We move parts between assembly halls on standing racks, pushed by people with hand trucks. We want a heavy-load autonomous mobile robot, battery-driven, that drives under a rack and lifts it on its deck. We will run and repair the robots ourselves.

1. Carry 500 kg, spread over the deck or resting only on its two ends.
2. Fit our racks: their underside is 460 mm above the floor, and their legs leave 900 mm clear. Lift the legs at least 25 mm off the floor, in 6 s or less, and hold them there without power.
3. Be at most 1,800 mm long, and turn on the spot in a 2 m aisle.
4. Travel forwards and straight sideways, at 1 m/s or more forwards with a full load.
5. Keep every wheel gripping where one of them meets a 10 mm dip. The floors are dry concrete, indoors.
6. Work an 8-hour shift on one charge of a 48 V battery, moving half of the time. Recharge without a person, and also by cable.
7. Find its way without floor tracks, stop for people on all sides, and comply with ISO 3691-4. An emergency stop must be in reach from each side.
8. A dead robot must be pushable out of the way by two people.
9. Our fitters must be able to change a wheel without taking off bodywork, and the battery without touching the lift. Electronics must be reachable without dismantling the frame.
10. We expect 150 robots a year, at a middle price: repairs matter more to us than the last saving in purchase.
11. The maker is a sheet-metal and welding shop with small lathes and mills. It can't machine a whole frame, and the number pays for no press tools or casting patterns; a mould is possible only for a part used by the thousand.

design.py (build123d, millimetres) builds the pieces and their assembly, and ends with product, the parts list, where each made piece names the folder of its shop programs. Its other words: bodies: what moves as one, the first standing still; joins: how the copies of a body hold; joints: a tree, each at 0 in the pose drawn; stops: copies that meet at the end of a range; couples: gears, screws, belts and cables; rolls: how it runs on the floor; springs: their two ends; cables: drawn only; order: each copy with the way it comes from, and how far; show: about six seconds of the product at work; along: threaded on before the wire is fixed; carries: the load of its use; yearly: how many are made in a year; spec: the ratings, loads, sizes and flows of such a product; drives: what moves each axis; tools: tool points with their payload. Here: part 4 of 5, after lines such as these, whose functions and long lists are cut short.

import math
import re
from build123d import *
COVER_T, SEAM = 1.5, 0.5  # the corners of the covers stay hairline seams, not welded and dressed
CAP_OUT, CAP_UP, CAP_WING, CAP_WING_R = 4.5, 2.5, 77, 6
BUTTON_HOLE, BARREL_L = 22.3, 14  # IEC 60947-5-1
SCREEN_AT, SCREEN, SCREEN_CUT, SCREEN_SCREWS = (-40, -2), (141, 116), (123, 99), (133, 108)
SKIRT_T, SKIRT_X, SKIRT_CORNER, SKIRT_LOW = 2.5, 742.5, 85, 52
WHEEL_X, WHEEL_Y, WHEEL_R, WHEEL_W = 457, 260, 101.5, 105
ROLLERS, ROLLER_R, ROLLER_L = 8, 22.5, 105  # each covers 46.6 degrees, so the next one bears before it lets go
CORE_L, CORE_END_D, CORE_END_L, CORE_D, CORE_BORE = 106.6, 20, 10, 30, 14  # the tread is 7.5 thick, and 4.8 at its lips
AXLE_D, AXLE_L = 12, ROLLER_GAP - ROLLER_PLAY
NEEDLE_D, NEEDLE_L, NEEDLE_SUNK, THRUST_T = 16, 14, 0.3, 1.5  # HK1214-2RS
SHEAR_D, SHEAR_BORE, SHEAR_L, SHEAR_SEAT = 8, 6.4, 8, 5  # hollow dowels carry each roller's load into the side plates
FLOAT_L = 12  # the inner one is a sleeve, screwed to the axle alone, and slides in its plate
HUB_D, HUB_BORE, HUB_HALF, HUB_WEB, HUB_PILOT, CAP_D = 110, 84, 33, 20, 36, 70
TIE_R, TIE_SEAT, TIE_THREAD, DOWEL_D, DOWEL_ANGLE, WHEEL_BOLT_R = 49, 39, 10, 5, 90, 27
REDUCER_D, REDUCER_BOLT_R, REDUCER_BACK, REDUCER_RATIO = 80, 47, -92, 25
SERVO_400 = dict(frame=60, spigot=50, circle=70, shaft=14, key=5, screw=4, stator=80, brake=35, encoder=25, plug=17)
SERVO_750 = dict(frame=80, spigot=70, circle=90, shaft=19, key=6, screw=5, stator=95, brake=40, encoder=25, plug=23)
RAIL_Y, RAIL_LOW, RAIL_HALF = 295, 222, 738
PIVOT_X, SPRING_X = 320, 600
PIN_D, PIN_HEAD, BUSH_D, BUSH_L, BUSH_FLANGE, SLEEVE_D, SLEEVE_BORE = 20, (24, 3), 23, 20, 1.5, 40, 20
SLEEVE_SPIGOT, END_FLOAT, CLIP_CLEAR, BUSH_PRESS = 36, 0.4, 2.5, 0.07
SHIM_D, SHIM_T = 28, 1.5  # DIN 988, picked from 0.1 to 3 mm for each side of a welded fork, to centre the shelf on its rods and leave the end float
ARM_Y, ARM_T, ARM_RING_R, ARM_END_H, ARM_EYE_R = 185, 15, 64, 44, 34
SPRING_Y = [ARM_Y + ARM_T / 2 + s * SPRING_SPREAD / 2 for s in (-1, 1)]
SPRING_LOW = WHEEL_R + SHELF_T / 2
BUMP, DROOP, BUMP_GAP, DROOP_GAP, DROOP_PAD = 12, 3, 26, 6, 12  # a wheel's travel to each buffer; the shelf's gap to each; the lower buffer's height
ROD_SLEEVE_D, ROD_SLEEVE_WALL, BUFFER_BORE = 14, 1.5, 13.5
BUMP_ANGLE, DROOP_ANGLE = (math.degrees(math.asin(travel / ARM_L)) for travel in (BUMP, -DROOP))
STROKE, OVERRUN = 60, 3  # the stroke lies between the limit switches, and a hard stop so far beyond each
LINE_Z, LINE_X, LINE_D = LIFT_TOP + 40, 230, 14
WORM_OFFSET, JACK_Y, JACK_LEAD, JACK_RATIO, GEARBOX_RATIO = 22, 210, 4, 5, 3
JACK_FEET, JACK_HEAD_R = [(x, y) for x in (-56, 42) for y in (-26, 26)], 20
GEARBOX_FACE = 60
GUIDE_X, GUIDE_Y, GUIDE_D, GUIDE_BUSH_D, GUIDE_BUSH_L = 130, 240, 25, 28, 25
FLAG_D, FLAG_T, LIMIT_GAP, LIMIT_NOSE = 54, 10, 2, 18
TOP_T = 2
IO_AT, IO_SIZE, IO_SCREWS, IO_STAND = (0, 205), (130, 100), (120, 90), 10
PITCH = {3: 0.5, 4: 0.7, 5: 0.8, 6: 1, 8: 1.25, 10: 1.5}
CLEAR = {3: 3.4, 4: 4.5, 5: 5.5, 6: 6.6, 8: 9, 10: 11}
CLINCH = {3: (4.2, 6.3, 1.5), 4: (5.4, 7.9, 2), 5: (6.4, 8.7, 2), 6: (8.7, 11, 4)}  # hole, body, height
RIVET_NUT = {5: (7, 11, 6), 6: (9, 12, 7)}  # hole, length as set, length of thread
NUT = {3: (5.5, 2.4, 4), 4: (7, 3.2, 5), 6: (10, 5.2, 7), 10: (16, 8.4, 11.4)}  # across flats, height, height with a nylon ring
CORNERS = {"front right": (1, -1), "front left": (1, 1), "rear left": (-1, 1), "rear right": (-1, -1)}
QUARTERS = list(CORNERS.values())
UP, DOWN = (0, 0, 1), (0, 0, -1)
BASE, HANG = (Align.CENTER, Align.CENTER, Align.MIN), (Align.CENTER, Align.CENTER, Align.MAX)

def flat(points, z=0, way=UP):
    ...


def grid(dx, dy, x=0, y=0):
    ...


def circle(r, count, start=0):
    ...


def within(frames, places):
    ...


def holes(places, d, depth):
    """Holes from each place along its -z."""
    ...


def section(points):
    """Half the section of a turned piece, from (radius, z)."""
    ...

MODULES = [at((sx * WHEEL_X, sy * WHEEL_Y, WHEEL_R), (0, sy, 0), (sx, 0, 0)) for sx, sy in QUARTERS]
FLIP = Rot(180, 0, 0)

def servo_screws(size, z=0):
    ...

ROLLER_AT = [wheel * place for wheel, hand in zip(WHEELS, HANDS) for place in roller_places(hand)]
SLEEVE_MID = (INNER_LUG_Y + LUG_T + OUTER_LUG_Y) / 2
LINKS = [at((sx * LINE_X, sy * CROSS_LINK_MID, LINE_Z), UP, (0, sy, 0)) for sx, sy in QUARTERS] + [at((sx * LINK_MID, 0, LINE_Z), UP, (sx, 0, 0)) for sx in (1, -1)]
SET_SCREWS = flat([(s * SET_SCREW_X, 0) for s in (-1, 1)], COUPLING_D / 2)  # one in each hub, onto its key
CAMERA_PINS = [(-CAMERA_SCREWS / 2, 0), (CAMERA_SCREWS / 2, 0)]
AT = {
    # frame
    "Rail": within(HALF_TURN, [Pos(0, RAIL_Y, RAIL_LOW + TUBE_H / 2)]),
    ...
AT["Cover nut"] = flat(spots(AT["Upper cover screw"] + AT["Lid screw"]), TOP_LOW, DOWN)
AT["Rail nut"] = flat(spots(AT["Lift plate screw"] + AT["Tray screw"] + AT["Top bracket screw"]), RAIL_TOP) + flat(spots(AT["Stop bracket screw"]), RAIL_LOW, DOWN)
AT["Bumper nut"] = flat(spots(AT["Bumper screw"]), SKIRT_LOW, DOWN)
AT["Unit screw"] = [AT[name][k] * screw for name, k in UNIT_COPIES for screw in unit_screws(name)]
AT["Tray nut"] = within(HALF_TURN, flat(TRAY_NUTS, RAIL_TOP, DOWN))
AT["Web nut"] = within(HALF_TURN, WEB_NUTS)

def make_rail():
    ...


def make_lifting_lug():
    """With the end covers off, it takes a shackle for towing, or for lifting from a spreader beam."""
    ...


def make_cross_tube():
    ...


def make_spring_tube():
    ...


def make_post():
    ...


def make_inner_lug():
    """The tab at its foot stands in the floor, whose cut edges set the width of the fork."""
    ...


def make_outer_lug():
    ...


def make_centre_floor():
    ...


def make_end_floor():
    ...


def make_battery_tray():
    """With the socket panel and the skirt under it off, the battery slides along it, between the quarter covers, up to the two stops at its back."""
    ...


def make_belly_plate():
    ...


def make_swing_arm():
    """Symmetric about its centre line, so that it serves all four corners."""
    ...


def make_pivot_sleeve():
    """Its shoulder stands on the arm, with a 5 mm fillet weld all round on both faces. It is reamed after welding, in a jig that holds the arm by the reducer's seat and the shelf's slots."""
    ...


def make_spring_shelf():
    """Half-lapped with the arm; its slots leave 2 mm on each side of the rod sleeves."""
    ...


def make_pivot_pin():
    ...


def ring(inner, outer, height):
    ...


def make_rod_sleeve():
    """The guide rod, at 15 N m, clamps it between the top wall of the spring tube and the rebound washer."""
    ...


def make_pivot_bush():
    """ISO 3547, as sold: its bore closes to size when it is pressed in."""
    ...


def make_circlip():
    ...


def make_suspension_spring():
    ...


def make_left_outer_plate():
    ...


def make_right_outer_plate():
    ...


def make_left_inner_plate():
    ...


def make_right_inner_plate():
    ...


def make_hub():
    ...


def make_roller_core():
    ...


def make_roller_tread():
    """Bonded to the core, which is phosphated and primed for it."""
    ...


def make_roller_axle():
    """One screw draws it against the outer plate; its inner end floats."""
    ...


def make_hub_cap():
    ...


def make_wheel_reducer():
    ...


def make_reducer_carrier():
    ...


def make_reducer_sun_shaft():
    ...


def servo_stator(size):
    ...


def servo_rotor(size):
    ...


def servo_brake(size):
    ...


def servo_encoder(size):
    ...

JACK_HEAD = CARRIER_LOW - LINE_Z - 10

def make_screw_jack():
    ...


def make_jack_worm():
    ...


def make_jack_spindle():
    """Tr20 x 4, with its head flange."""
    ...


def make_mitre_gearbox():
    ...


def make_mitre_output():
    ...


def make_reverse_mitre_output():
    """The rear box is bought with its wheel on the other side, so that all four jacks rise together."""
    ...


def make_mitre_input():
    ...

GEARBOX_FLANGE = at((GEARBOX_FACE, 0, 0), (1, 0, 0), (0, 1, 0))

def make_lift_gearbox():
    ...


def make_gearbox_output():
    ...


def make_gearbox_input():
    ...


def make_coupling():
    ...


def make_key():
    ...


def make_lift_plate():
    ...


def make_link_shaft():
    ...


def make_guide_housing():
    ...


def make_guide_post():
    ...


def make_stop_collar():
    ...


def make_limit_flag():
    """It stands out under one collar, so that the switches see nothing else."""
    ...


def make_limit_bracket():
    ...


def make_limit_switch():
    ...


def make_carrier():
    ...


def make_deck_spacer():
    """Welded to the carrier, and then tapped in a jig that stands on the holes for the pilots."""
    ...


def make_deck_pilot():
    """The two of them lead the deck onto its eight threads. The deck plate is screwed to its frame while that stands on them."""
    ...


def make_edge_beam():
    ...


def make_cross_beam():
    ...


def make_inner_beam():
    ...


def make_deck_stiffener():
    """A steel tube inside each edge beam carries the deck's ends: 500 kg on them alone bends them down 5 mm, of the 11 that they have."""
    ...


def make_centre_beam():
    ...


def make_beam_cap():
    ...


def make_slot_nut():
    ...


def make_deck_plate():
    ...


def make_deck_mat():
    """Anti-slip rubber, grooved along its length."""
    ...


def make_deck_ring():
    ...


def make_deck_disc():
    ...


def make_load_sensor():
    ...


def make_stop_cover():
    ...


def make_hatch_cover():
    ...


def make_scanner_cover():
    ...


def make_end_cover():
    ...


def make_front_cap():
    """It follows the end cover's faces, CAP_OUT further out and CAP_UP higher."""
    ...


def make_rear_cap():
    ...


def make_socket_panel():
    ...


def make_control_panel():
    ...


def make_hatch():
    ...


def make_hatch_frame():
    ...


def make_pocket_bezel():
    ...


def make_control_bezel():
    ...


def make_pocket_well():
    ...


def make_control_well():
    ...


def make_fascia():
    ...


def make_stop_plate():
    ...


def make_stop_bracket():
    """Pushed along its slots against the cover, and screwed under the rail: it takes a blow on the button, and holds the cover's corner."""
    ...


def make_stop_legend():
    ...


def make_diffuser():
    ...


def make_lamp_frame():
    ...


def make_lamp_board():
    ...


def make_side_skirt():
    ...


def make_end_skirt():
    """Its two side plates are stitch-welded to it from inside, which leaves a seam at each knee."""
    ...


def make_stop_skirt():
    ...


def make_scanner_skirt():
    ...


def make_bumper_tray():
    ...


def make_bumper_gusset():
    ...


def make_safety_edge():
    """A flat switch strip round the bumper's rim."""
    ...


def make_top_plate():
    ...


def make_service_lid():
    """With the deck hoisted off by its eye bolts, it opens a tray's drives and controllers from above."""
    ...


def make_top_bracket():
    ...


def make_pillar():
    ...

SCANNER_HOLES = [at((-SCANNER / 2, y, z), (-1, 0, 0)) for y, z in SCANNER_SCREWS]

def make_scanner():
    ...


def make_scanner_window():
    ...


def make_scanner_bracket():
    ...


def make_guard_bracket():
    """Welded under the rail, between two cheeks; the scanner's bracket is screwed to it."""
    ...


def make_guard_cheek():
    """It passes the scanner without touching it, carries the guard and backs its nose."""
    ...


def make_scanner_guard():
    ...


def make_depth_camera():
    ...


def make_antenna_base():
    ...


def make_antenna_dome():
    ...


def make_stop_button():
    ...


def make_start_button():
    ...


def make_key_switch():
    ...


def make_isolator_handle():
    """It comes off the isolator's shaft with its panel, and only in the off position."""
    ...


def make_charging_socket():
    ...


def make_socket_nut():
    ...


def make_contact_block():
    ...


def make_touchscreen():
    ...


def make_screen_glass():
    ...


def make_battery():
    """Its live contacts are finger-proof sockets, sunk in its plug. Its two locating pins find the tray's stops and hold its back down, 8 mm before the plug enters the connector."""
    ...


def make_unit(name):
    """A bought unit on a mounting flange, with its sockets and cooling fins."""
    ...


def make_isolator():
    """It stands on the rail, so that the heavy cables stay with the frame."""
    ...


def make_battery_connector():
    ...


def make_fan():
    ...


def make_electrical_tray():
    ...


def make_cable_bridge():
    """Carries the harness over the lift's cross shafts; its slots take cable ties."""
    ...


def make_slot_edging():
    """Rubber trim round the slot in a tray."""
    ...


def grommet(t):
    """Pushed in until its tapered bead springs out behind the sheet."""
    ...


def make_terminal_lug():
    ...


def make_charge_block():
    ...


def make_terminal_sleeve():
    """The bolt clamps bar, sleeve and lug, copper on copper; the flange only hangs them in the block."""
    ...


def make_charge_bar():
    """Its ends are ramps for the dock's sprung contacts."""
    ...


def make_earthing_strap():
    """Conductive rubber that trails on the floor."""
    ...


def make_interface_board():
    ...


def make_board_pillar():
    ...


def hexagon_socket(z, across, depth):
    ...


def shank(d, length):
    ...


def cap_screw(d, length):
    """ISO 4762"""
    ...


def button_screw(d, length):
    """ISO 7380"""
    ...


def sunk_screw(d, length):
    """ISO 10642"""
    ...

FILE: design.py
def set_screw(d, length):
    """ISO 4026"""
    with BuildPart() as p:
        revolve(section([*shank(d, length), (d / 2, 0), (0, 0)]), Axis.Z)
        hexagon_socket(0, d / 2, 0.6 * d)
    return p.part


def nut(d, lock=False):
    """ISO 4032, or ISO 10511 or ISO 7040 with its nylon ring."""
    across, height, ringed = NUT[d]
    with BuildPart() as p:
        with BuildSketch():
            RegularPolygon(across / 2, 6, major_radius=False)
        extrude(amount=height)
        if lock:
            Cylinder(0.45 * across, ringed, align=BASE)
        holes([FLIP], d, 2 * height)
    return p.part


def clinch_nut(d):
    hole, body, height = CLINCH[d]
    with BuildPart() as p:
        revolve(section([(d / 2, -0.9), (hole / 2, -0.9), (hole / 2, 0), (body / 2, 0), (body / 2, height), (d / 2, height)]), Axis.Z)
    return p.part


def rivet_nut(d):
    """Flush-headed and set; its thin rim and the bulge behind the wall are left off"""
    hole, length, thread = RIVET_NUT[d]
    with BuildPart() as p:
        add(ring(d, hole, length).moved(Pos(0, 0, -length)))
        holes([Location()], CLEAR[d], length - thread)
    return p.part


def pin(d, length):
    """A dowel or a press-in stud."""
    with BuildPart() as p:
        revolve(section([(0, 0), (d / 2, 0), (d / 2, length - 0.1 * d), (0.4 * d, length), (0, length)]), Axis.Z)
    return p.part


def placed(name, piece):
    return [piece.moved(place) for place in AT[name]]


if __name__ == "__main__":
    assembly = Compound(children=[
        *placed("Rail", make_rail()),  # Rail
        *placed("Cross tube", make_cross_tube()),  # Cross tube
        *placed("Spring tube", make_spring_tube()),  # Spring tube
        *placed("Post", make_post()),  # Post
        *placed("Inner lug", make_inner_lug()),  # Inner lug
        *placed("Outer lug", make_outer_lug()),  # Outer lug
        *placed("Lifting lug", make_lifting_lug()),  # Lifting lug
        *placed("Guard bracket", make_guard_bracket()),  # Guard bracket
        *placed("Guard cheek", make_guard_cheek()),  # Guard cheek
        *placed("Centre floor", make_centre_floor()),  # Centre floor
        *placed("Battery nut", clinch_nut(6)),  # Battery nut
        *placed("End floor", make_end_floor()),  # End floor
        *placed("Battery tray", make_battery_tray()),  # Battery tray
        *placed("Belly plate", make_belly_plate()),  # Belly plate
        *placed("Belly screw", button_screw(4, 6)),  # Belly screw
        *placed("Rail nut", rivet_nut(6)),  # Rail nut
        *placed("Bumper nut", rivet_nut(6)),  # Bumper nut
        *placed("Post nut", rivet_nut(5)),  # Post nut
        *placed("Swing arm", make_swing_arm()),  # Swing arm
        *placed("Pivot sleeve", make_pivot_sleeve()),  # Pivot sleeve
        *placed("Spring shelf", make_spring_shelf()),  # Spring shelf
        *placed("Pivot bush", make_pivot_bush()),  # Pivot bush
        *placed("Pivot shim", ring(PIN_D + 0.1, SHIM_D, SHIM_T)),  # Pivot shim
        *placed("Pivot pin", make_pivot_pin()),  # Pivot pin
        *placed("Circlip", make_circlip()),  # Circlip
        *placed("Suspension spring", make_suspension_spring()),  # Suspension spring
        *placed("Guide rod", cap_screw(10, 220)),  # Guide rod
        *placed("Rod sleeve", make_rod_sleeve()),  # Rod sleeve
        *placed("Bump buffer", ring(BUFFER_BORE, 26, RAIL_LOW - SPRING_LOW - BUMP_GAP)),  # Bump buffer
        *placed("Droop buffer", ring(BUFFER_BORE, 30, DROOP_PAD)),  # Droop buffer
        *placed("Rod washer", ring(10.5, 30, 2.5)),  # Rod washer
        *placed("Rod locknut", nut(10, lock=True)),  # Rod locknut
        *placed("Wheel reducer", make_wheel_reducer()),  # Wheel reducer
        *placed("Reducer bearing", ring(55, 72, 9)),  # Reducer bearing
        *placed("Reducer carrier", make_reducer_carrier()),  # Reducer carrier
        *placed("Reducer sun shaft", make_reducer_sun_shaft()),  # Reducer sun shaft
        *placed("Wheel motor", servo_stator(SERVO_400)),  # Wheel motor
        *placed("Wheel rotor", servo_rotor(SERVO_400)),  # Wheel rotor
        *placed("Wheel brake", servo_brake(SERVO_400)),  # Wheel brake
        *placed("Wheel encoder", servo_encoder(SERVO_400)),  # Wheel encoder
        *placed("Lift motor", servo_stator(SERVO_750)),  # Lift motor
        *placed("Lift rotor", servo_rotor(SERVO_750)),  # Lift rotor
        *placed("Lift brake", servo_brake(SERVO_750)),  # Lift brake
        *placed("Lift encoder", servo_encoder(SERVO_750)),  # Lift encoder
        *placed("Reducer screw", cap_screw(6, 25)),  # Reducer screw
        *placed("Wheel motor screw", cap_screw(4, 16)),  # Wheel motor screw
        *placed("Lift motor screw", cap_screw(5, 20)),  # Lift motor screw
        *placed("Hub", make_hub()),  # Hub
        *placed("Left outer plate", make_left_outer_plate()),  # Left outer plate
        *placed("Right outer plate", make_right_outer_plate()),  # Right outer plate
        *placed("Left inner plate", make_left_inner_plate()),  # Left inner plate
        *placed("Right inner plate", make_right_inner_plate()),  # Right inner plate
        *placed("Hub dowel", pin(DOWEL_D, 12)),  # Hub dowel
        *placed("Tie bolt", cap_screw(6, 80)),  # Tie bolt
        *placed("Wheel bolt", cap_screw(8, 25)),  # Wheel bolt
        *placed("Hub cap", make_hub_cap()),  # Hub cap
        *placed("Roller tread", make_roller_tread()),  # Roller tread
        *placed("Roller core", make_roller_core()),  # Roller core
        *placed("Roller axle", make_roller_axle()),  # Roller axle
        *placed("Needle bearing", ring(AXLE_D + 0.05, NEEDLE_D + 0.05, NEEDLE_L)),  # Needle bearing
        *placed("Thrust washer", ring(AXLE_D + 0.2, CORE_END_D, THRUST_T)),  # Thrust washer
        *placed("Roller dowel", ring(SHEAR_BORE, SHEAR_D - 0.05, SHEAR_L)),  # Roller dowel
        *placed("Roller screw", sunk_screw(6, 20)),  # Roller screw
        *placed("Roller sleeve", ring(SHEAR_BORE, SHEAR_D - 0.05, FLOAT_L)),  # Roller sleeve
        *placed("Sleeve screw", button_screw(6, 20)),  # Sleeve screw
        *placed("Lift plate", make_lift_plate()),  # Lift plate
        *placed("Lift plate screw", cap_screw(6, 20)),  # Lift plate screw
        *placed("Screw jack", make_screw_jack()),  # Screw jack
        *placed("Jack worm", make_jack_worm()),  # Jack worm
        *placed("Jack spindle", make_jack_spindle()),  # Jack spindle
        *placed("Mitre gearbox", make_mitre_gearbox()),  # Mitre gearbox
        *placed("Mitre output", make_mitre_output()),  # Mitre output
        *placed("Reverse mitre output", make_reverse_mitre_output()),  # Reverse mitre output
        *placed("Mitre input", make_mitre_input()),  # Mitre input
        *placed("Lift gearbox", make_lift_gearbox()),  # Lift gearbox
        *placed("Gearbox output", make_gearbox_output()),  # Gearbox output
        *placed("Gearbox input", make_gearbox_input()),  # Gearbox input
        *placed("Foot screw", cap_screw(6, 16)),  # Foot screw
        *placed("Link shaft", make_link_shaft()),  # Link shaft
        *placed("Key", make_key()),  # Key
        *placed("Coupling", make_coupling()),  # Coupling
        *placed("Set screw", set_screw(4, 8)),  # Set screw
        *placed("Guide housing", make_guide_housing()),  # Guide housing
        *placed("Guide bush", ring(GUIDE_D + 0.06, GUIDE_BUSH_D + BUSH_PRESS, GUIDE_BUSH_L)),  # Guide bush
        *placed("Housing screw", cap_screw(6, 16)),  # Housing screw
        *placed("Guide post", make_guide_post()),  # Guide post
        *placed("Stop collar", make_stop_collar()),  # Stop collar
        *placed("Collar screw", cap_screw(10, 30)),  # Collar screw
        *placed("Limit flag", make_limit_flag()),  # Limit flag
        *placed("Flag screw", cap_screw(10, 40)),  # Flag screw
        *placed("Post washer", ring(10.5, 25, 4)),  # Post washer
        *placed("Post screw", cap_screw(10, 25)),  # Post screw
        *placed("Limit bracket", make_limit_bracket()),  # Limit bracket
        *placed("Limit bracket screw", cap_screw(5, 10)),  # Limit bracket screw
        *placed("Limit switch", make_limit_switch()),  # Limit switch
        *placed("Carrier", make_carrier()),  # Carrier
        *placed("Jack head screw", button_screw(6, 14)),  # Jack head screw
        *placed("Deck spacer", make_deck_spacer()),  # Deck spacer
        *placed("Deck pilot", make_deck_pilot()),  # Deck pilot
        *placed("Carrier screw", sunk_screw(6, 16)),  # Carrier screw
        *placed("Edge beam", make_edge_beam()),  # Edge beam
        *placed("Deck stiffener", make_deck_stiffener()),  # Deck stiffener
        *placed("Cross beam", make_cross_beam()),  # Cross beam
        *placed("Inner beam", make_inner_beam()),  # Inner beam
        *placed("Centre beam", make_centre_beam()),  # Centre beam
        *placed("Beam screw", button_screw(8, 35)),  # Beam screw
        *placed("Stiffener screw", button_screw(8, 65)),  # Stiffener screw
        *placed("Beam cap", make_beam_cap()),  # Beam cap
        *placed("Slot nut", make_slot_nut()),  # Slot nut
        *placed("Deck plate", make_deck_plate()),  # Deck plate
        *placed("Deck screw", sunk_screw(6, 12)),  # Deck screw
        *placed("Deck mat", make_deck_mat()),  # Deck mat
        *placed("Deck ring", make_deck_ring()),  # Deck ring
        *placed("Deck disc", make_deck_disc()),  # Deck disc
        *placed("Disc screw", button_screw(5, 10)),  # Disc screw
        *placed("Load sensor", make_load_sensor()),  # Load sensor
        *placed("Sensor stud", pin(3, 10)),  # Sensor stud
        *placed("Sensor nut", nut(3, lock=True)),  # Sensor nut
        *placed("Battery", make_battery()),  # Battery
        *placed("Battery screw", cap_screw(6, 16)),  # Battery screw
        *placed("Charge block", make_charge_block()),  # Charge block
        *placed("Charge bar", make_charge_bar()),  # Charge bar
        *placed("Charge bolt", sunk_screw(6, 25)),  # Charge bolt
        *placed("Charge nut", nut(6, lock=True)),  # Charge nut
        *placed("Charge block screw", cap_screw(4, 12)),  # Charge block screw
        *placed("Terminal bolt", sunk_screw(6, 30)),  # Terminal bolt
        *placed("Terminal sleeve", make_terminal_sleeve()),  # Terminal sleeve
        *placed("Terminal lug", make_terminal_lug()),  # Terminal lug
        *placed("Earthing strap", make_earthing_strap()),  # Earthing strap
        *placed("Strap screw", button_screw(4, 6)),  # Strap screw
        *placed("Electrical tray", make_electrical_tray()),  # Electrical tray
        *placed("Tray screw", button_screw(6, 16)),  # Tray screw
        *placed("Tray nut", clinch_nut(4)),  # Tray nut
        *placed("Slot edging", make_slot_edging()),  # Slot edging
        *placed("Wheel drive", make_unit("Wheel drive")),  # Wheel drive
        *placed("Lift drive", make_unit("Lift drive")),  # Lift drive
        *placed("Computer", make_unit("Computer")),  # Computer
        *placed("Router", make_unit("Router")),  # Router
        *placed("Safety controller", make_unit("Safety controller")),  # Safety controller
        *placed("Inertial sensor", make_unit("Inertial sensor")),  # Inertial sensor
        *placed("Fuse holder", make_unit("Fuse holder")),  # Fuse holder
        *placed("Control fuse", make_unit("Control fuse")),  # Control fuse
        *placed("Contactor", make_unit("Contactor")),  # Contactor
        *placed("Terminal block", make_unit("Terminal block")),  # Terminal block
        *placed("Converter", make_unit("Converter")),  # Converter
        *placed("Battery connector", make_battery_connector()),  # Battery connector
        *placed("Braking resistor", make_unit("Braking resistor")),  # Braking resistor
        *placed("Brake release", make_unit("Brake release")),  # Brake release
        *placed("Buzzer", make_unit("Buzzer")),  # Buzzer
        *placed("Unit screw", cap_screw(4, 8)),  # Unit screw
        *placed("Fan", make_fan()),  # Fan
        *placed("Fan screw", cap_screw(4, 30)),  # Fan screw
        *placed("Interface board", make_interface_board()),  # Interface board
        *placed("Board pillar", make_board_pillar()),  # Board pillar
        *placed("Board screw", cap_screw(3, 6)),  # Board screw
        *placed("Cable bridge", make_cable_bridge()),  # Cable bridge
        *placed("Bridge screw", cap_screw(5, 10)),  # Bridge screw
        *placed("Scanner", make_scanner()),  # Scanner
        *placed("Scanner window", make_scanner_window()),  # Scanner window
        *placed("Scanner bracket", make_scanner_bracket()),  # Scanner bracket
        *placed("Scanner screw", cap_screw(4, 10)),  # Scanner screw
        *placed("Scanner bracket screw", button_screw(5, 8)),  # Scanner bracket screw
        *placed("Scanner guard", make_scanner_guard()),  # Scanner guard
        *placed("Guard screw", button_screw(4, 6)),  # Guard screw
        *placed("Depth camera", make_depth_camera()),  # Depth camera
        *placed("Camera screw", button_screw(4, 8)),  # Camera screw
        *placed("Antenna base", make_antenna_base()),  # Antenna base
        *placed("Antenna dome", make_antenna_dome()),  # Antenna dome
        *placed("Pillar", make_pillar()),  # Pillar
        *placed("Pillar foot screw", sunk_screw(5, 16)),  # Pillar foot screw
        *placed("Top bracket", make_top_bracket()),  # Top bracket
        *placed("Top bracket screw", cap_screw(6, 16)),  # Top bracket screw
        *placed("Bracket nut", clinch_nut(5)),  # Bracket nut
        *placed("Web nut", clinch_nut(4)),  # Web nut
        *placed("Top plate", make_top_plate()),  # Top plate
        *placed("Top screw", button_screw(5, 10)),  # Top screw
        *placed("Service lid", make_service_lid()),  # Service lid
        *placed("Lid screw", button_screw(5, 8)),  # Lid screw
        *placed("Top grommet", grommet(TOP_T)),  # Top grommet
        *placed("Skirt grommet", grommet(SKIRT_T)),  # Skirt grommet
        *placed("Cover nut", clinch_nut(5)),  # Cover nut
        *placed("Side skirt", make_side_skirt()),  # Side skirt
        *placed("End skirt", make_end_skirt()),  # End skirt
        *placed("Stop skirt", make_stop_skirt()),  # Stop skirt
        *placed("Scanner skirt", make_scanner_skirt()),  # Scanner skirt
        *placed("Skirt screw", button_screw(5, 16)),  # Skirt screw
        *placed("Skirt nut", clinch_nut(5)),  # Skirt nut
        *placed("Hatch cover", make_hatch_cover()),  # Hatch cover
        *placed("Stop cover", make_stop_cover()),  # Stop cover
        *placed("Scanner cover", make_scanner_cover()),  # Scanner cover
        *placed("End cover", make_end_cover()),  # End cover
        *placed("Front cap", make_front_cap()),  # Front cap
        *placed("Rear cap", make_rear_cap()),  # Rear cap
        *placed("Socket panel", make_socket_panel()),  # Socket panel
        *placed("Control panel", make_control_panel()),  # Control panel
        *placed("Cap stud", pin(4, 12)),  # Cap stud
        *placed("Cap spacer", ring(4.3, 10, CAP_OUT - COVER_T)),  # Cap spacer
        *placed("Cap nut", nut(4, lock=True)),  # Cap nut
        *placed("Upper cover screw", button_screw(5, 8)),  # Upper cover screw
        *placed("Lower cover screw", button_screw(5, 8)),  # Lower cover screw
        *placed("Hatch", make_hatch()),  # Hatch
        *placed("Hatch frame", make_hatch_frame()),  # Hatch frame
        *placed("Hatch screw", button_screw(5, 8)),  # Hatch screw
        *placed("Hatch nut", clinch_nut(5)),  # Hatch nut
        *placed("Diffuser", make_diffuser()),  # Diffuser
        *placed("Lamp frame", make_lamp_frame()),  # Lamp frame
        *placed("Lamp board", make_lamp_board()),  # Lamp board
        *placed("Lamp stud", pin(3, 15)),  # Lamp stud
        *placed("Lamp nut", nut(3, lock=True)),  # Lamp nut
        *placed("Stop bracket", make_stop_bracket()),  # Stop bracket
        *placed("Stop bracket screw", button_screw(6, 16)),  # Stop bracket screw
        *placed("Stop plate", make_stop_plate()),  # Stop plate
        *placed("Stop screw", button_screw(4, 8)),  # Stop screw
        *placed("Stop legend", make_stop_legend()),  # Stop legend
        *placed("Stop button", make_stop_button()),  # Stop button
        *placed("Start button", make_start_button()),  # Start button
        *placed("Key switch", make_key_switch()),  # Key switch
        *placed("Contact block", make_contact_block()),  # Contact block
        *placed("Pocket bezel", make_pocket_bezel()),  # Pocket bezel
        *placed("Pocket well", make_pocket_well()),  # Pocket well
        *placed("Control bezel", make_control_bezel()),  # Control bezel
        *placed("Control well", make_control_well()),  # Control well
        *placed("Isolator handle", make_isolator_handle()),  # Isolator handle
        *placed("Isolator", make_isolator()),  # Isolator
        *placed("Charging socket", make_charging_socket()),  # Charging socket
        *placed("Socket nut", make_socket_nut()),  # Socket nut
        *placed("Fascia", make_fascia()),  # Fascia
        *placed("Fascia screw", button_screw(3, 5)),  # Fascia screw
        *placed("Fascia nut", clinch_nut(3)),  # Fascia nut
        *placed("Touchscreen", make_touchscreen()),  # Touchscreen
        *placed("Screen glass", make_screen_glass()),  # Screen glass
        *placed("Screen screw", cap_screw(3, 8)),  # Screen screw
        *placed("Bezel screw", button_screw(4, 6)),  # Bezel screw
        *placed("Bezel nut", clinch_nut(4)),  # Bezel nut
        *placed("Bumper tray", make_bumper_tray()),  # Bumper tray
        *placed("Bumper gusset", make_bumper_gusset()),  # Bumper gusset
        *placed("Safety edge", make_safety_edge()),  # Safety edge
        *placed("Bumper screw", button_screw(6, 16)),  # Bumper screw
    ])


# ================================================================ product
def made(folder, material, finish, **more):
    return dict(folder=folder, material=material, finish=finish, **more)


def bought(name, finish=None, grams=None, **more):
    return {key: value for key, value in dict(bought=name, finish=finish, grams=grams, **more).items() if value}


def threads(places, d, depth, male=False, pitch=None):
    return [{"male": male, "d": d, "pitch": pitch or PITCH[d], "from": list(p.position), "to": list((p * Pos(0, 0, -depth)).position)} for p in places]


def rivet_thread(d):
    _, length, thread = RIVET_NUT[d]
    return threads([Pos(0, 0, thread - length)], d, thread)


def copy(name, k=0):
    return f"{name}-{k + 1}"


def every(*names):
    return [copy(name, k) for name in names for k in range(len(AT[name]))]


def share(name, k, of):
    """The k-th of `of` equal shares of a piece's copies."""
    count = len(AT[name]) // of
    return every(name)[k * count:(k + 1) * count]


def place_of(one):
    name, number = one.rsplit("-", 1)
    return AT[name][int(number) - 1]


def axis_of(place, local=UP):
    return [round(v, 6) for v in (place * Pos(local)).position - place.position]


def put(copies, way=UP, travel=40):
    return {"put": [copies] if isinstance(copies, str) else copies, "from": list(way), "travel": travel}


def drive_in(copies, travel=40, local=UP):
    """Steps that bring each copy in along its own axis."""
    ways = {}
    for one in copies:
        ways.setdefault(tuple(v + 0 for v in axis_of(place_of(one), local)), []).append(one)
    return [put(names, way, travel) for way, names in ways.items()]


def first(*copies):
    return {"put": list(copies)}


def group(name, steps, way, travel):
    return [{"group": name, "steps": steps}, put("@" + name, way, travel)]


STEEL, STRONG_STEEL, SHEET, ALU = "mild steel S235", "structural steel S355", "steel DC01", "aluminium 6061-T6"
WHITE, TEAL, BLACK, FRAME_GREY = "#f1f1ee paint", "#00857f paint", "#232325 paint", "#6d7177 paint"
REDUCER = "planetary wheel reducer 25:1, two stages, sealed, flange output on angular-contact bearings, 6000 N radial"
WHEEL_SERVO = "servo motor 48 V 400 W, 3000 rpm, 1.27 N m, with M17 plug, 24 V power-off brake and safety encoder"
LIFT_SERVO = "servo motor 48 V 750 W, 3000 rpm, 2.39 N m, with M23 plug, 24 V power-off brake and safety encoder"
JACK = "worm screw jack 5 kN, gearbox 5:1, lead screw Tr20 x 4"
MITRE, BEVEL = "mitre gearbox 1:1, 20 N m, for either sense of output", "bevel gearbox 3:1 with two outputs and a flange for an 80 mm servo"
LIDAR, AERIAL, SCREEN_UNIT = "safety laser scanner 270 degrees, switched fields, Ethernet, 24 V 4 W", "self-adhesive Wi-Fi antenna", "touchscreen 4.3 inch, 24 V 3 W"
BARREL, COLLAR_THREAD = threads([Location()], 22, BARREL_L, True, 1), threads([Location()], 22, 13.5, pitch=1)

PIECES = {
    "Rail": made("rail", STEEL, FRAME_GREY),
    "Cross tube": made("cross_tube", STEEL, FRAME_GREY),
    "Spring tube": made("spring_tube", STEEL, FRAME_GREY),
    "Post": made("post", STEEL, FRAME_GREY),
    "Inner lug": made("inner_lug", STEEL, FRAME_GREY),
    "Outer lug": made("outer_lug", STEEL, FRAME_GREY),
    "Lifting lug": made("lifting_lug", STEEL, FRAME_GREY),
    "Guard bracket": made("guard_bracket", STRONG_STEEL, FRAME_GREY),
    "Guard cheek": made("guard_cheek", STRONG_STEEL, FRAME_GREY),
    "Centre floor": made("centre_floor", STEEL, FRAME_GREY),
    "Battery nut": bought("CLINCH M6"),
    "End floor": made("end_floor", STEEL, FRAME_GREY),
    "Battery tray": made("battery_tray", STEEL, FRAME_GREY),
    "Belly plate": made("belly_plate", "galvanised steel DX51D", "zinc steel"),
    "Belly screw": bought("ISO7380 M4x6"),
    "Rail nut": bought("flush rivet nut M6, steel", "zinc steel", 4, threads=rivet_thread(6)),
    "Bumper nut": bought("flush rivet nut M6, steel", "zinc steel", 4, threads=rivet_thread(6)),
    "Post nut": bought("flush rivet nut M5, steel", "zinc steel", 2, threads=rivet_thread(5)),
    "Swing arm": made("swing_arm", STRONG_STEEL, BLACK),
    "Pivot sleeve": made("pivot_sleeve", STRONG_STEEL, BLACK),
    "Spring shelf": made("spring_shelf", STRONG_STEEL, BLACK),
    "Pivot bush": bought("flanged plain bush 20 x 23 x 21.5, PTFE lined", "bronze", 20, material="phosphor bronze"),
    "Pivot shim": bought("shim ring DIN 988, 20 x 28 x 1.5", "steel", 3.5),
    "Pivot pin": made("pivot_pin", "alloy steel 42CrMo4", "blackened steel"),
    "Circlip": bought("DIN6799 12"),
    "Suspension spring": made("suspension_spring", "spring steel", "#2456a8 paint"),
    "Guide rod": bought("ISO4762 M10x220"),
    "Rod sleeve": made("rod_sleeve", STRONG_STEEL, "zinc steel"),
    "Bump buffer": bought("hollow rubber buffer 26 x 13.5 x 90, 90 Shore A", "black rubber", 38, material="rubber NR"),
    "Droop buffer": bought("hollow rubber buffer 30 x 13.5 x 12", "black rubber", 7, material="rubber NR"),
    "Rod washer": bought("large washer ISO 7093, 10.5 x 30 x 2.5", "zinc steel", 12),
    "Rod locknut": bought("ISO7040 M10"),
    "Wheel reducer": bought(REDUCER, "aluminium", 1500, threads=threads(flat(circle(REDUCER_BOLT_R, 6), ARM_Y + ARM_T - WHEEL_Y, DOWN), 6, 10) + threads(servo_screws(SERVO_400, REDUCER_BACK), 4, 12)),
    "Reducer bearing": bought(REDUCER, "steel", 85),
    "Reducer carrier": bought(REDUCER, "steel", 1200, threads=threads(flat(circle(WHEEL_BOLT_R, 6), HUB_WEB), 8, 13.5)),
    "Reducer sun shaft": bought(REDUCER, "steel", 190),
    "Wheel motor": bought(WHEEL_SERVO, BLACK, 1000),
    "Wheel rotor": bought(WHEEL_SERVO, "steel", 330),
    "Wheel brake": bought(WHEEL_SERVO, "dark grey paint", 380),
    "Wheel encoder": bought(WHEEL_SERVO, "#a02020 plastic", 110),
    "Lift motor": bought(LIFT_SERVO, BLACK, 2000),
    "Lift rotor": bought(LIFT_SERVO, "steel", 750),
    "Lift brake": bought(LIFT_SERVO, "dark grey paint", 650),
    "Lift encoder": bought(LIFT_SERVO, "#a02020 plastic", 160),
    "Reducer screw": bought("ISO4762 M6x25"),
    "Wheel motor screw": bought("ISO4762 M4x16"),
    "Lift motor screw": bought("ISO4762 M5x20"),
    "Hub": made("hub", ALU, "aluminium"),
    "Left outer plate": made("left_outer_plate", ALU, "#a5a29c paint"),
    "Right outer plate": made("right_outer_plate", ALU, "#a5a29c paint"),
    "Left inner plate": made("left_inner_plate", ALU, "#a5a29c paint"),
    "Right inner plate": made("right_inner_plate", ALU, "#a5a29c paint"),
    "Hub dowel": bought("ISO2338 5x12"),
    "Tie bolt": bought("ISO4762 M6x80"),
    "Wheel bolt": bought("ISO4762 M8x25"),
    "Hub cap": bought("push-in rubber cap for a 70 mm bore", "#2b2b2b rubber", 12, material="rubber EPDM"),
    "Roller tread": made("roller_tread", "TPU", "#4a4034 plastic"),
    "Roller core": made("roller_core", "steel C45", "#55585c paint"),
    "Roller axle": made("roller_axle", "hardened shaft steel", "steel"),
    "Needle bearing": bought("sealed drawn cup needle bearing HK1214-2RS, 12 x 16 x 14, greased", "steel", 8),
    "Thrust washer": bought("PTFE-lined thrust washer 12 x 20 x 1.5", "bronze", 2.5, material="sintered bronze"),
    "Roller dowel": bought("hardened hollow dowel 8 x 6.4 x 8", "steel", 1.1),
    "Roller screw": bought("ISO10642 M6x20", "zinc steel"),
    "Roller sleeve": bought("hardened hollow dowel 8 x 6.4 x 12", "steel", 1.6),
    "Sleeve screw": bought("ISO7380 M6x20", "zinc steel"),
    "Lift plate": made("lift_plate", STEEL, FRAME_GREY),
    "Lift plate screw": bought("ISO4762 M6x20"),
    "Screw jack": bought(JACK, "#2456a8 paint", 1500),
    "Jack worm": bought(JACK, "steel", 210),
    "Jack spindle": bought(JACK, "steel", 500, threads=threads(flat(circle(JACK_HEAD_R, 4, 45), JACK_HEAD + 10), 6, 10)),
    "Mitre gearbox": bought(MITRE, "#2456a8 paint", 1100),
    "Mitre output": bought(MITRE, "steel", 220),
    "Reverse mitre output": bought(MITRE, "steel", 220),
    "Mitre input": bought(MITRE, "steel", 130),
    "Lift gearbox": bought(BEVEL, "#2456a8 paint", 1900, threads=threads(within([GEARBOX_FLANGE], flat(circle(SERVO_750["circle"] / 2, 4, 45))), 5, 14)),
    "Gearbox output": bought(BEVEL, "steel", 260),
    "Gearbox input": bought(BEVEL, "steel", 120),
    "Foot screw": bought("ISO4762 M6x16"),
    "Link shaft": made("link_shaft", "steel C45", "blackened steel"),
    "Key": bought("parallel key DIN 6885 A 5 x 5 x 14", "steel", 3),
    "Coupling": bought("jaw coupling 34 x 40, bores 14 H7 with keyway and set screw, 17 N m", "aluminium", 80, threads=threads(SET_SCREWS, 4, 7.7)),
    "Set screw": bought("ISO4026 M4x8"),
    "Guide housing": made("guide_housing", ALU, "aluminium"),
    "Guide bush": bought("wrapped bronze bush 25 x 28 x 25", "bronze", 25, material="phosphor bronze"),
    "Housing screw": bought("ISO4762 M6x16"),
    "Guide post": made("guide_post", "hardened shaft steel", "chrome"),
    "Stop collar": made("stop_collar", "free-cutting steel 11SMnPb30", "zinc steel"),
    "Collar screw": bought("ISO4762 M10x30"),
    "Limit flag": made("limit_flag", STEEL, "zinc steel"),
    "Flag screw": bought("ISO4762 M10x40"),
    "Post washer": bought("thick washer DIN 7349, 10.5 x 25 x 4", "zinc steel", 13),
    "Post screw": bought("ISO4762 M10x25"),
    "Limit bracket": made("limit_bracket", STEEL, "zinc steel"),
    "Limit bracket screw": bought("ISO4762 M5x10"),
    "Limit switch": bought("fail-safe inductive limit switch M12 x 1 with locknut, 4 mm range, two channels, PL d, 24 V", "chrome", 30, threads=threads([Location()], 12, LIMIT_NOSE, True, 1)),
    "Carrier": made("carrier", STEEL, BLACK),
    "Jack head screw": bought("ISO7380 M6x14"),
    "Deck spacer": made("deck_spacer", STEEL, BLACK),
    "Deck pilot": bought("hardened locating pin 10 x 24 with tapered nose and 8 mm press shank", "steel", 15),
    "Carrier screw": bought("ISO10642 M6x16", "zinc steel"),
    "Edge beam": made("edge_beam", "aluminium 6063-T6", "#1b1b1d paint"),
    "Deck stiffener": made("deck_stiffener", STEEL, BLACK),
    "Cross beam": made("cross_beam", "aluminium 6063-T6", "#1b1b1d paint"),
    "Inner beam": made("inner_beam", "aluminium 6063-T6", "#1b1b1d paint"),
    "Centre beam": made("centre_beam", "aluminium 6063-T6", "#1b1b1d paint"),
    "Beam screw": bought("ISO7380 M8x35", "blackened steel"),
    "Stiffener screw": bought("ISO7380 M8x65", "blackened steel"),
    "Beam cap": bought("end cap for 30 x 30 profile", "black plastic", 3, material="PA6"),
    "Slot nut": bought("slot nut 8, M6", "zinc steel", 9, threads=threads([Pos(0, 0, -0.8)], 6, 7.4)),
    "Deck plate": made("deck_plate", STEEL, BLACK),
    "Deck screw": bought("ISO10642 M6x12", "zinc steel"),
    "Deck mat": made("deck_mat", "rubber NBR", "#55514d rubber"),
    "Deck ring": made("deck_ring", ALU, "aluminium"),
    "Deck disc": made("deck_disc", STEEL, BLACK),
    "Disc screw": bought("ISO7380 M5x10", "zinc steel"),
    "Load sensor": bought("diffuse photoelectric sensor 24 V", "black plastic", 30),
    "Sensor stud": bought("STUD M3x10", BLACK),
    "Sensor nut": bought("ISO10511 M3"),
    "Battery": bought("LiFePO4 battery 48 V 50 Ah, 100 A, with protection, thermistors, charge port and blind-mating plug with finger-proof socket contacts", "#27456e paint", 25000),
    "Battery screw": bought("ISO4762 M6x16"),
    "Charge block": made("charge_block", "acetal (POM)", "black plastic"),
    "Charge bar": made("charge_bar", "copper", "copper"),
    "Charge bolt": bought("ISO10642 M6x25"),
    "Charge nut": bought("ISO7040 M6"),
    "Charge block screw": bought("ISO4762 M4x12"),
    "Terminal bolt": bought("ISO10642 M6x30"),
    "Terminal sleeve": made("terminal_sleeve", "copper", "copper"),
    "Terminal lug": bought("right-angle crimp lug 6 mm2, M6", "zinc steel", 5, material="copper"),
    "Earthing strap": bought("antistatic earthing strap 20 x 2", "black rubber", 6, material="rubber CR"),
    "Strap screw": bought("ISO7380 M4x6"),
    "Electrical tray": made("electrical_tray", "galvanised steel DX51D", "zinc steel"),
    "Tray screw": bought("ISO7380 M6x16"),
    "Tray nut": bought("CLINCH M4"),
    "Slot edging": bought("rubber edge trim for 2 mm sheet", "black rubber", 12, material="rubber EPDM"),
    "Wheel drive": bought("dual servo drive 48 V, 2 x 10 A rated, 30 A peak, 76 A supply plug, 41 A motor plugs, CAN, SS1 and STO, encoder outputs, chopper, brake outputs with release input", "#30343a paint", 1100),
    "Lift drive": bought("servo drive 48 V, 20 A rated, 60 A peak, 76 A supply and motor plugs, CAN, SS1 and STO, encoder output, brake output", "#30343a paint", 700),
    "Computer": bought("fanless navigation and motion computer 24 V 30 W", "aluminium", 1100),
    "Router": bought("Wi-Fi client with Ethernet switch 24 V 6 W", "#3a5f8a paint", 350),
    "Safety controller": bought("safety controller PL d with speed and direction monitor for five encoders, 24 V 10 W", "#e6c319 plastic", 700),
    "Inertial sensor": bought("inertial sensor 24 V, CAN", "#c25a14 paint", 50),
    "Fuse holder": bought("fuse holder with 100 A 80 V fuse", "black plastic", 110),
    "Control fuse": bought("fuse holder with 10 A 80 V fuse", "black plastic", 25),
    "Contactor": bought("DC contactor 100 A with precharge and mirror contact, coil 24 V 4 W", "black plastic", 400),
    "Terminal block": bought("two-pole power distribution block 125 A with three 40 A 80 V fuses", "grey plastic", 180),
    "Converter": bought("DC converter 48 V to 24 V 240 W, fused", "aluminium", 550),
    "Battery connector": bought("floating blind-mating battery connector 58 V 125 A, with shrouded pins, and charge and signal contacts", "black plastic", 250),
    "Braking resistor": bought("braking resistor 2.2 ohm 100 W in an aluminium case, with thermostat", "aluminium", 250),
    "Brake release": bought("brake release module 24 V 2 A with its own fused 1.2 Ah standby battery", "grey plastic", 900),
    "Buzzer": bought("buzzer 24 V 1 W", "black plastic", 35),
    "Unit screw": bought("ISO4762 M4x8"),
    "Fan": bought("fan 60 x 25, 24 V 2 W", "black plastic", 60),
    "Fan screw": bought("ISO4762 M4x30"),
    "Interface board": made("interface_board", "FR4", "green plastic"),
    "Board pillar": bought("hexagon pillar M3 x 10, male and female", "brass", 2, threads=threads([Pos(0, 0, IO_STAND)], 3, 7) + threads([Location()], 3, 6, True)),
    "Board screw": bought("ISO4762 M3x6"),

    "Cable bridge": made("cable_bridge", "galvanised steel DX51D", "zinc steel"),
    "Bridge screw": bought("ISO4762 M5x10"),
    "Scanner": bought(LIDAR, "#1c1c1e plastic", 220, threads=threads(SCANNER_HOLES, 4, 10)),
    "Scanner window": bought(LIDAR, "#0c0c0e plastic", 40),
    "Scanner bracket": made("scanner_bracket", STEEL, BLACK),
    "Scanner screw": bought("ISO4762 M4x10"),
    "Scanner bracket screw": bought("ISO7380 M5x8"),
    "Scanner guard": made("scanner_guard", "PA12", "#222226 plastic"),
    "Guard screw": bought("ISO7380 M4x6"),
    "Depth camera": bought("depth camera, Ethernet, 24 V 4 W", "#151518 paint", 130, threads=threads(flat(CAMERA_PINS), 4, 9)),
    "Camera screw": bought("ISO7380 M4x8"),
    "Antenna base": bought(AERIAL, "#0b4a4c plastic", 15),
    "Antenna dome": bought(AERIAL, "white plastic", 8),
    "Pillar": made("pillar", ALU, "aluminium"),
    "Pillar foot screw": bought("ISO10642 M5x16"),
    "Top bracket": made("top_bracket", STEEL, "zinc steel"),
    "Top bracket screw": bought("ISO4762 M6x16"),
    "Bracket nut": bought("CLINCH M5"),
    "Web nut": bought("CLINCH M4"),
    "Top plate": made("top_plate", SHEET, WHITE),
    "Top screw": bought("ISO7380 M5x10", "zinc steel"),
    "Service lid": made("service_lid", SHEET, WHITE),
    "Lid screw": bought("ISO7380 M5x8", "zinc steel"),
    "Top grommet": bought("open grommet for a 14 mm hole in 2 mm sheet", "black rubber", 1, material="rubber EPDM"),
    "Skirt grommet": bought("open grommet for a 14 mm hole in 2.5 mm sheet", "black rubber", 1, material="rubber EPDM"),
    "Cover nut": bought("CLINCH M5"),
    "Side skirt": made("side_skirt", SHEET, WHITE),
    "End skirt": made("end_skirt", SHEET, WHITE),
    "Stop skirt": made("stop_skirt", SHEET, WHITE),
    "Scanner skirt": made("scanner_skirt", SHEET, WHITE),
    "Skirt screw": bought("ISO7380 M5x16", "zinc steel"),
    "Skirt nut": bought("CLINCH M5"),
    "Hatch cover": made("hatch_cover", SHEET, WHITE),
    "Stop cover": made("stop_cover", SHEET, WHITE),
    "Scanner cover": made("scanner_cover", SHEET, WHITE),
    "End cover": made("end_cover", SHEET, WHITE),
    "Front cap": made("front_cap", SHEET, TEAL),
    "Rear cap": made("rear_cap", SHEET, TEAL),
    "Socket panel": made("socket_panel", SHEET, TEAL),
    "Control panel": made("control_panel", SHEET, TEAL),
    "Cap stud": bought("STUD M4x12", TEAL),
    "Cap spacer": bought("nylon spacer 4.3 x 10 x 3", "white plastic", 0.3, material="PA6"),
    "Cap nut": bought("ISO10511 M4"),
    "Upper cover screw": bought("ISO7380 M5x8", "zinc steel"),
    "Lower cover screw": bought("ISO7380 M5x8", "zinc steel"),
    "Hatch": made("hatch", SHEET, WHITE),
    "Hatch frame": made("hatch_frame", SHEET, WHITE),
    "Hatch screw": bought("ISO7380 M5x8", "zinc steel"),
    "Hatch nut": bought("CLINCH M5"),
    "Diffuser": made("diffuser", "acrylic", "#9d92f2 plastic"),
    "Lamp frame": made("lamp_frame", "acrylic", "white plastic"),
    "Lamp board": made("lamp_board", "FR4", "white plastic"),
    "Lamp stud": bought("STUD M3x15", WHITE),
    "Lamp nut": bought("ISO10511 M3"),
    "Stop bracket": made("stop_bracket", STEEL, "zinc steel"),
    "Stop bracket screw": bought("ISO7380 M6x16"),
    "Stop plate": made("stop_plate", SHEET, WHITE),
    "Stop screw": bought("ISO7380 M4x8", "zinc steel"),
    "Stop legend": bought("emergency stop legend 68 x 56", "#f2b705 plastic", 2),
    "Stop button": bought("emergency stop operator 22 mm, 40 mm mushroom", "#7a0c1c plastic", 30, threads=BARREL),
    "Start button": bought("push button operator 22 mm", "#17875a plastic", 20, threads=BARREL),
    "Key switch": bought("key switch operator 22 mm, three positions", "chrome", 45, threads=BARREL),
    "Contact block": bought("two-channel contact block 24 V 3 A with collar", "black plastic", 30, threads=COLLAR_THREAD),
    "Pocket bezel": made("pocket_bezel", SHEET, TEAL),
    "Pocket well": made("pocket_well", SHEET, TEAL),
    "Control bezel": made("control_bezel", SHEET, TEAL),
    "Control well": made("control_well", SHEET, TEAL),
    "Isolator handle": bought("door-coupling isolator handle 22 mm for a 6 mm square shaft, takes a padlock", "#26262a plastic", 35, threads=BARREL),
    "Isolator": bought("battery isolator switch 80 V DC 125 A, load break, with 6 mm square shaft", "black plastic", 300),
    "Charging socket": bought("charging socket 58 V 30 A, three poles", "#1a1616 plastic", 50, threads=BARREL),
    "Socket nut": bought("ring nut M22 x 1", "black plastic", 4, threads=threads([Location()], 22, 6, pitch=1)),
    "Fascia": made("fascia", "stainless steel 304", "stainless steel"),
    "Fascia screw": bought("ISO7380 M3x5", "zinc steel"),
    "Fascia nut": bought("CLINCH M3"),
    "Touchscreen": bought(SCREEN_UNIT, "#7d8085 plastic", 330, threads=threads(flat(grid(*SCREEN_SCREWS), 0, DOWN), 3, 6.5)),
    "Screen glass": bought(SCREEN_UNIT, "#2d4258 plastic", 20),
    "Screen screw": bought("ISO4762 M3x8"),
    "Bezel screw": bought("ISO7380 M4x6", "zinc steel"),
    "Bezel nut": bought("CLINCH M4"),
    "Bumper tray": made("bumper_tray", SHEET, WHITE),
    "Bumper gusset": made("bumper_gusset", SHEET, WHITE),
    "Safety edge": bought("self-adhesive safety switch strip 19 x 3, four wires", "#f5c400 rubber", 70, material="rubber EPDM"),
    "Bumper screw": bought("ISO7380 M6x16", "zinc steel"),
}

BODIES, JOINTS, COUPLES, DRIVES, STOPS_AT, SPRINGS, TYRES = {"frame": []}, [], [], [], [], [], []
JOINS = (
    [[rail, tube, "weld"] for rail in every("Rail") for tube in every("Cross tube", "Spring tube")]
    + [["Battery tray-1", "Centre floor-1", "weld"], ["Hatch frame-1", "Hatch cover-1", "weld"], ["Pocket well-1", "Pocket bezel-1", "weld"], ["Control well-1", "Control bezel-1", "weld"],
       ["Top grommet-1", "Top plate-1", "snap"], ["Deck mat-1", "Deck plate-1", "glue"], ["Antenna base-1", "Rear cap-1", "glue"]]
    + [[copy(a, k), copy(b, k), how] for k in (0, 1) for a, b, how in (("Safety edge", "Bumper tray", "glue"), ("Slot edging", "Electrical tray", "snap"),
                                                                        ("Guard bracket", "Rail", "weld"), ("Stop skirt", "End skirt", "weld"), ("Scanner skirt", "End skirt", "weld"),
                                                                        ("Skirt grommet", "Scanner skirt", "snap"))]
    + [[one, copy(host, k // 2), "weld"] for name, host in (("Guard cheek", "Guard bracket"), ("Guard cheek", "Rail"), ("Bumper gusset", "Bumper tray")) for k, one in enumerate(every(name))]
    + [[one, "Carrier-1", how] for name, how in (("Deck spacer", "weld"), ("Deck pilot", "press")) for one in every(name)]
    + [[one, host, "press"] for name, host in (("Cover nut", "Top plate-1"), ("Hatch nut", "Hatch frame-1"), ("Fascia nut", "Control well-1"), ("Battery nut", "Centre floor-1")) for one in every(name)]
    + [[one, copy(host, k), "press"] for name, host in (("Tray nut", "Electrical tray"), ("Bracket nut", "Top bracket"), ("Web nut", "Top bracket")) for k in (0, 1) for one in share(name, k, 2)]
    + [[one, copy(host, k), "press"] for k in (0, 1) for one, host in zip(share("Skirt nut", k, 2), ("Side skirt", "Side skirt", "Stop skirt", "Scanner skirt", "End skirt", "End skirt"))]
    # Rivet nuts are set by pulling, which bulges them behind the wall
    + [[one, copy("Rail", int(place_of(one).position.Y < 0)), "crimp"] for one in every("Rail nut")]
    + [[one, copy(host, k), "crimp"] for name, host, count in (("Post nut", "Post", 4), ("Bumper nut", "End floor", 2)) for k in range(count) for one in share(name, k, count)]
    + [[one, "Deck disc-1", "press"] for one in every("Sensor stud")]
    + [[one, copy("Edge beam", int(sy > 0)), "press"] for one, (sx, sy) in zip(every("Beam cap"), QUARTERS)]
    + [[one, cap, "press"] for k, cap in enumerate(("Front cap-1", "Rear cap-1")) for one in share("Cap stud", k, 2)]
    + [[one, copy("Guide housing", k // 2), "press"] for k, one in enumerate(every("Guide bush"))]
    + [[one, copy("Link shaft", k // 2), "press"] for k, one in enumerate(every("Key"))]
    + [[copy(name, k), rod, "press"] for name in ("Bump buffer", "Droop buffer") for k, rod in enumerate(every("Rod sleeve"))]
)
QUARTER_COVERS = ["Hatch cover-1", "Scanner cover-1", "Stop cover-1", "Scanner cover-2"]
LAMP_COVERS = QUARTER_COVERS + ["End cover-1"] * 2 + ["End cover-2"] * 2
NUT_COVERS = ["Socket panel-1"] * 4 + ["Control panel-1"] * 4
JOINS += [[one, LAMP_COVERS[k // 2], "press"] for k, one in enumerate(every("Lamp stud"))] + [[one, cover, "press"] for one, cover in zip(every("Bezel nut"), NUT_COVERS)]

# Clinch nuts and studs are pressed in before their sheets are painted, and welded groups are made before that; the order has both where they are fitted
ORDER = [
    first("Rail-1"), put(every("Cross tube", "Spring tube"), (0, -1, 0)), put("Rail-2", (0, -1, 0)),
    put(every("Inner lug", "Outer lug", "Post", "Guard bracket"), DOWN), put(every("Guard cheek"), DOWN), *drive_in(every("Lifting lug"), 20),
    *group("floor", [first("Centre floor-1"), put("Battery tray-1"), *drive_in(every("Battery nut"), 10)], DOWN, 60), put(every("End floor"), DOWN), *drive_in(every("Rail nut", "Post nut", "Bumper nut"), 15),
    put(every("Guide rod"), UP, 230), put(every("Rod sleeve"), DOWN, 230), put(every("Bump buffer"), DOWN, 170), put(every("Suspension spring"), DOWN, 180),
]

for c, (corner, (sx, sy)) in enumerate(CORNERS.items()):
    mine = lambda *names: [one for name in names for one in share(name, c, 4)]
    hand, out, inward = "Left" if sx * sy > 0 else "Right", (0, sy, 0), (0, -sy, 0)
    outer, inner, hub = copy(f"{hand} outer plate", c // 2), copy(f"{hand} inner plate", c // 2), copy("Hub", c)
    arm, wheel, rotor, end, rail = f"{corner} arm", f"{corner} wheel", f"{corner} rotor", int(sx < 0), copy("Rail", int(sy < 0))
    centre = list(MODULES[c].position)
    BODIES[arm] = mine("Swing arm", "Pivot sleeve", "Spring shelf", "Pivot bush", "Wheel reducer", "Reducer bearing", "Reducer screw", "Wheel motor", "Wheel brake", "Wheel encoder", "Wheel motor screw")
    BODIES[wheel] = [outer, inner, *mine("Reducer carrier", "Hub", "Hub dowel", "Tie bolt", "Wheel bolt", "Hub cap", "Roller axle", "Thrust washer", "Roller dowel", "Roller screw", "Roller sleeve", "Sleeve screw")]
    BODIES[rotor] = mine("Wheel rotor", "Reducer sun shaft")
    JOINTS += [
        {"name": arm, "type": "hinge", "on": "frame", "moves": arm, "at": [sx * PIVOT_X, sy * SLEEVE_MID, WHEEL_R], "axis": [0, -sx, 0], "range": [DROOP_ANGLE, BUMP_ANGLE]},
        {"name": wheel, "type": "hinge", "on": arm, "moves": wheel, "at": centre, "axis": [0, 1, 0]},
        {"name": rotor, "type": "hinge", "on": arm, "moves": rotor, "at": centre, "axis": [0, 1, 0]},
    ]
    COUPLES.append({"follows": rotor, "drive": wheel, "ratio": REDUCER_RATIO, "between": mine("Reducer sun shaft", "Reducer carrier"), "unit": True})
    DRIVES.append({"joint": wheel, "by": mine("Wheel motor", "Wheel rotor"), "rated": 29, "peak": 87, "speed": 3000 * 6 / REDUCER_RATIO, "brake": True})  # 92% efficient
    STOPS_AT += [{"joint": arm, "at": angle, "between": [copy("Spring shelf", c), mine(buffer)[0]]} for angle, buffer in ((DROOP_ANGLE, "Droop buffer"), (BUMP_ANGLE, "Bump buffer"))]
    SPRINGS += [{"copy": one, "from": [arm, [sx * SPRING_X, sy * y, SPRING_LOW]], "to": ["frame", [sx * SPRING_X, sy * y, RAIL_LOW]]} for one, y in zip(mine("Suspension spring"), SPRING_Y)]
    TYRES.append([wheel, *mine("Roller tread")])
    JOINS += [[copy(a, c), b, "weld"] for a, b in (("Post", rail), ("Post", copy("End floor", end)), ("Outer lug", rail), ("Outer lug", "Centre floor-1"), ("Inner lug", copy("Cross tube", end)),
                                                   ("Inner lug", "Centre floor-1"), ("Lifting lug", rail), ("Pivot sleeve", copy("Swing arm", c)), ("Spring shelf", copy("Swing arm", c)))]
    JOINS += [[one, copy("Pivot sleeve", c), "press"] for one in mine("Pivot bush")] + [[one, hub, "press"] for one in mine("Hub dowel")]
    JOINS += [[copy("Hub cap", c), outer, "press"]]

    wheel_steps = [first(hub), *drive_in(mine("Hub dowel"), 15), put(outer, out), put(inner, inward), *drive_in(mine("Tie bolt"), 90)]
    for k in range(c * ROLLERS, (c + 1) * ROLLERS):
        roller, place = f"{corner} roller {k % ROLLERS + 1}", ROLLER_AT[k]
        core, tread, axle = (copy(name, k) for name in ("Roller core", "Roller tread", "Roller axle"))
        needles, washers = (share(name, k, 4 * ROLLERS) for name in ("Needle bearing", "Thrust washer"))
        BODIES[roller] = [core, tread, *needles]
        JOINTS.append({"name": roller, "type": "hinge", "on": wheel, "moves": roller, "at": list(place.position), "axis": axis_of(place)})
        JOINS += [[tread, core, "overmould"], *([one, core, "press"] for one in needles)]
        steps = [first(core), *drive_in([tread], 110), *drive_in(needles, 15), *drive_in([axle], 110), *drive_in(washers, 10)]
        wheel_steps += group(roller, steps, axis_of(place, (1, 0, 0)), 50)
    ORDER += group(f"{corner} module", [
        first(*mine("Swing arm")), put(mine("Pivot sleeve"), out, 130), put(mine("Spring shelf"), (sx, 0, 0), 60), *drive_in(mine("Pivot bush"), 25),
        put(mine("Wheel reducer", "Reducer bearing", "Reducer carrier", "Reducer sun shaft"), out), *drive_in(mine("Reducer screw"), 30),
        put(mine("Wheel motor", "Wheel rotor", "Wheel brake", "Wheel encoder"), inward), *drive_in(mine("Wheel motor screw"), 140),
        *group(wheel, wheel_steps + drive_in(mine("Roller dowel", "Roller sleeve"), 30) + drive_in(mine("Roller screw", "Sleeve screw"), 30), out, 90), *drive_in(mine("Wheel bolt"), 50), put(mine("Hub cap"), out, 15),
    ], DOWN, 200)
    ORDER += [put(mine("Pivot shim"), DOWN, 70), put(mine("Pivot pin"), out, 190), {"put": mine("Circlip"), "path": [[-40 * sx, 0, 0], [0, 0, 250]]}]

LIFT_TURN = 360 * JACK_RATIO / JACK_LEAD  # degrees of the worms to a millimetre of lift
DECK_PIECES = ("Carrier", "Jack spindle", "Jack head screw", "Guide post", "Stop collar", "Collar screw", "Limit flag", "Flag screw", "Post washer", "Post screw", "Deck spacer", "Deck pilot", "Carrier screw",
               "Edge beam", "Deck stiffener", "Cross beam", "Inner beam", "Centre beam", "Beam screw", "Stiffener screw", "Beam cap", "Slot nut", "Deck plate", "Deck screw", "Deck mat", "Deck ring",
               "Deck disc", "Disc screw", "Load sensor", "Sensor stud", "Sensor nut")
links = lambda k: [one for name in ("Link shaft", "Key", "Coupling", "Set screw") for one in share(name, k, 3)]
BODIES.update({
    "deck": every(*DECK_PIECES),
    "front cross shaft": ["Mitre output-1", *share("Jack worm", 0, 2), *links(0)],
    "rear cross shaft": ["Reverse mitre output-1", *share("Jack worm", 1, 2), *links(1)],
    "line shaft": ["Gearbox output-1", *every("Mitre input"), *links(2)],
    "lift rotor": ["Lift rotor-1", "Gearbox input-1"],
})
JOINTS += [{"name": "lift", "type": "slide", "on": "frame", "moves": "deck", "at": [GUIDE_X, GUIDE_Y, LINE_Z], "axis": [0, 0, 1], "range": [-OVERRUN, STROKE + OVERRUN]}] + [
    {"name": name, "type": "hinge", "on": "frame", "moves": name, "at": [x, y, LINE_Z], "axis": axis}
    for name, x, y, axis in (("front cross shaft", LINE_X, 0, [0, 1, 0]), ("rear cross shaft", -LINE_X, 0, [0, -1, 0]), ("line shaft", 0, 0, [1, 0, 0]), ("lift rotor", 0, -GEARBOX_FACE, [0, 1, 0]))]
COUPLES += [
    {"follows": "front cross shaft", "drive": "lift", "ratio": LIFT_TURN, "between": ["Jack worm-1", "Jack spindle-1"], "unit": True},
    {"follows": "line shaft", "drive": "front cross shaft", "ratio": -1, "between": ["Mitre input-1", "Mitre output-1"], "unit": True},
    {"follows": "rear cross shaft", "drive": "line shaft", "ratio": -1, "between": ["Reverse mitre output-1", "Mitre input-2"], "unit": True},
    {"follows": "lift rotor", "drive": "line shaft", "ratio": GEARBOX_RATIO, "between": ["Gearbox input-1", "Gearbox output-1"], "unit": True},
]
DRIVES.append({"joint": "lift", "by": ["Lift motor-1", "Lift rotor-1"], "rated": 12000, "peak": 20000, "speed": 3000 * 6 / GEARBOX_RATIO / LIFT_TURN, "brake": True})  # 22% efficient; the drive limits the peak to what the jacks bear
# The switches stop the lift ahead of these stops; they are inductive, and nothing touches them.
STOPS_AT += [{"joint": "lift", "at": -OVERRUN, "between": ["Jack spindle-1", "Screw jack-1"]}, {"joint": "lift", "at": STROKE + OVERRUN, "between": ["Stop collar-1", "Guide housing-1"]}]


def foot_steps(k):
    """The four screws of the k-th gear unit: jacks, mitre gearboxes, lift gearbox."""
    return drive_in(share("Foot screw", k, 7), 25)


def link_steps(k):
    """A link shaft with its keys and couplings."""
    way, (near, far) = axis_of(LINKS[k], (1, 0, 0)), share("Coupling", k, 6)
    return [put(near, way), *group(f"link {k + 1}", [first(copy("Link shaft", k)), put(share("Key", k, 6), UP, 10)], way, 30), put(far, way)]
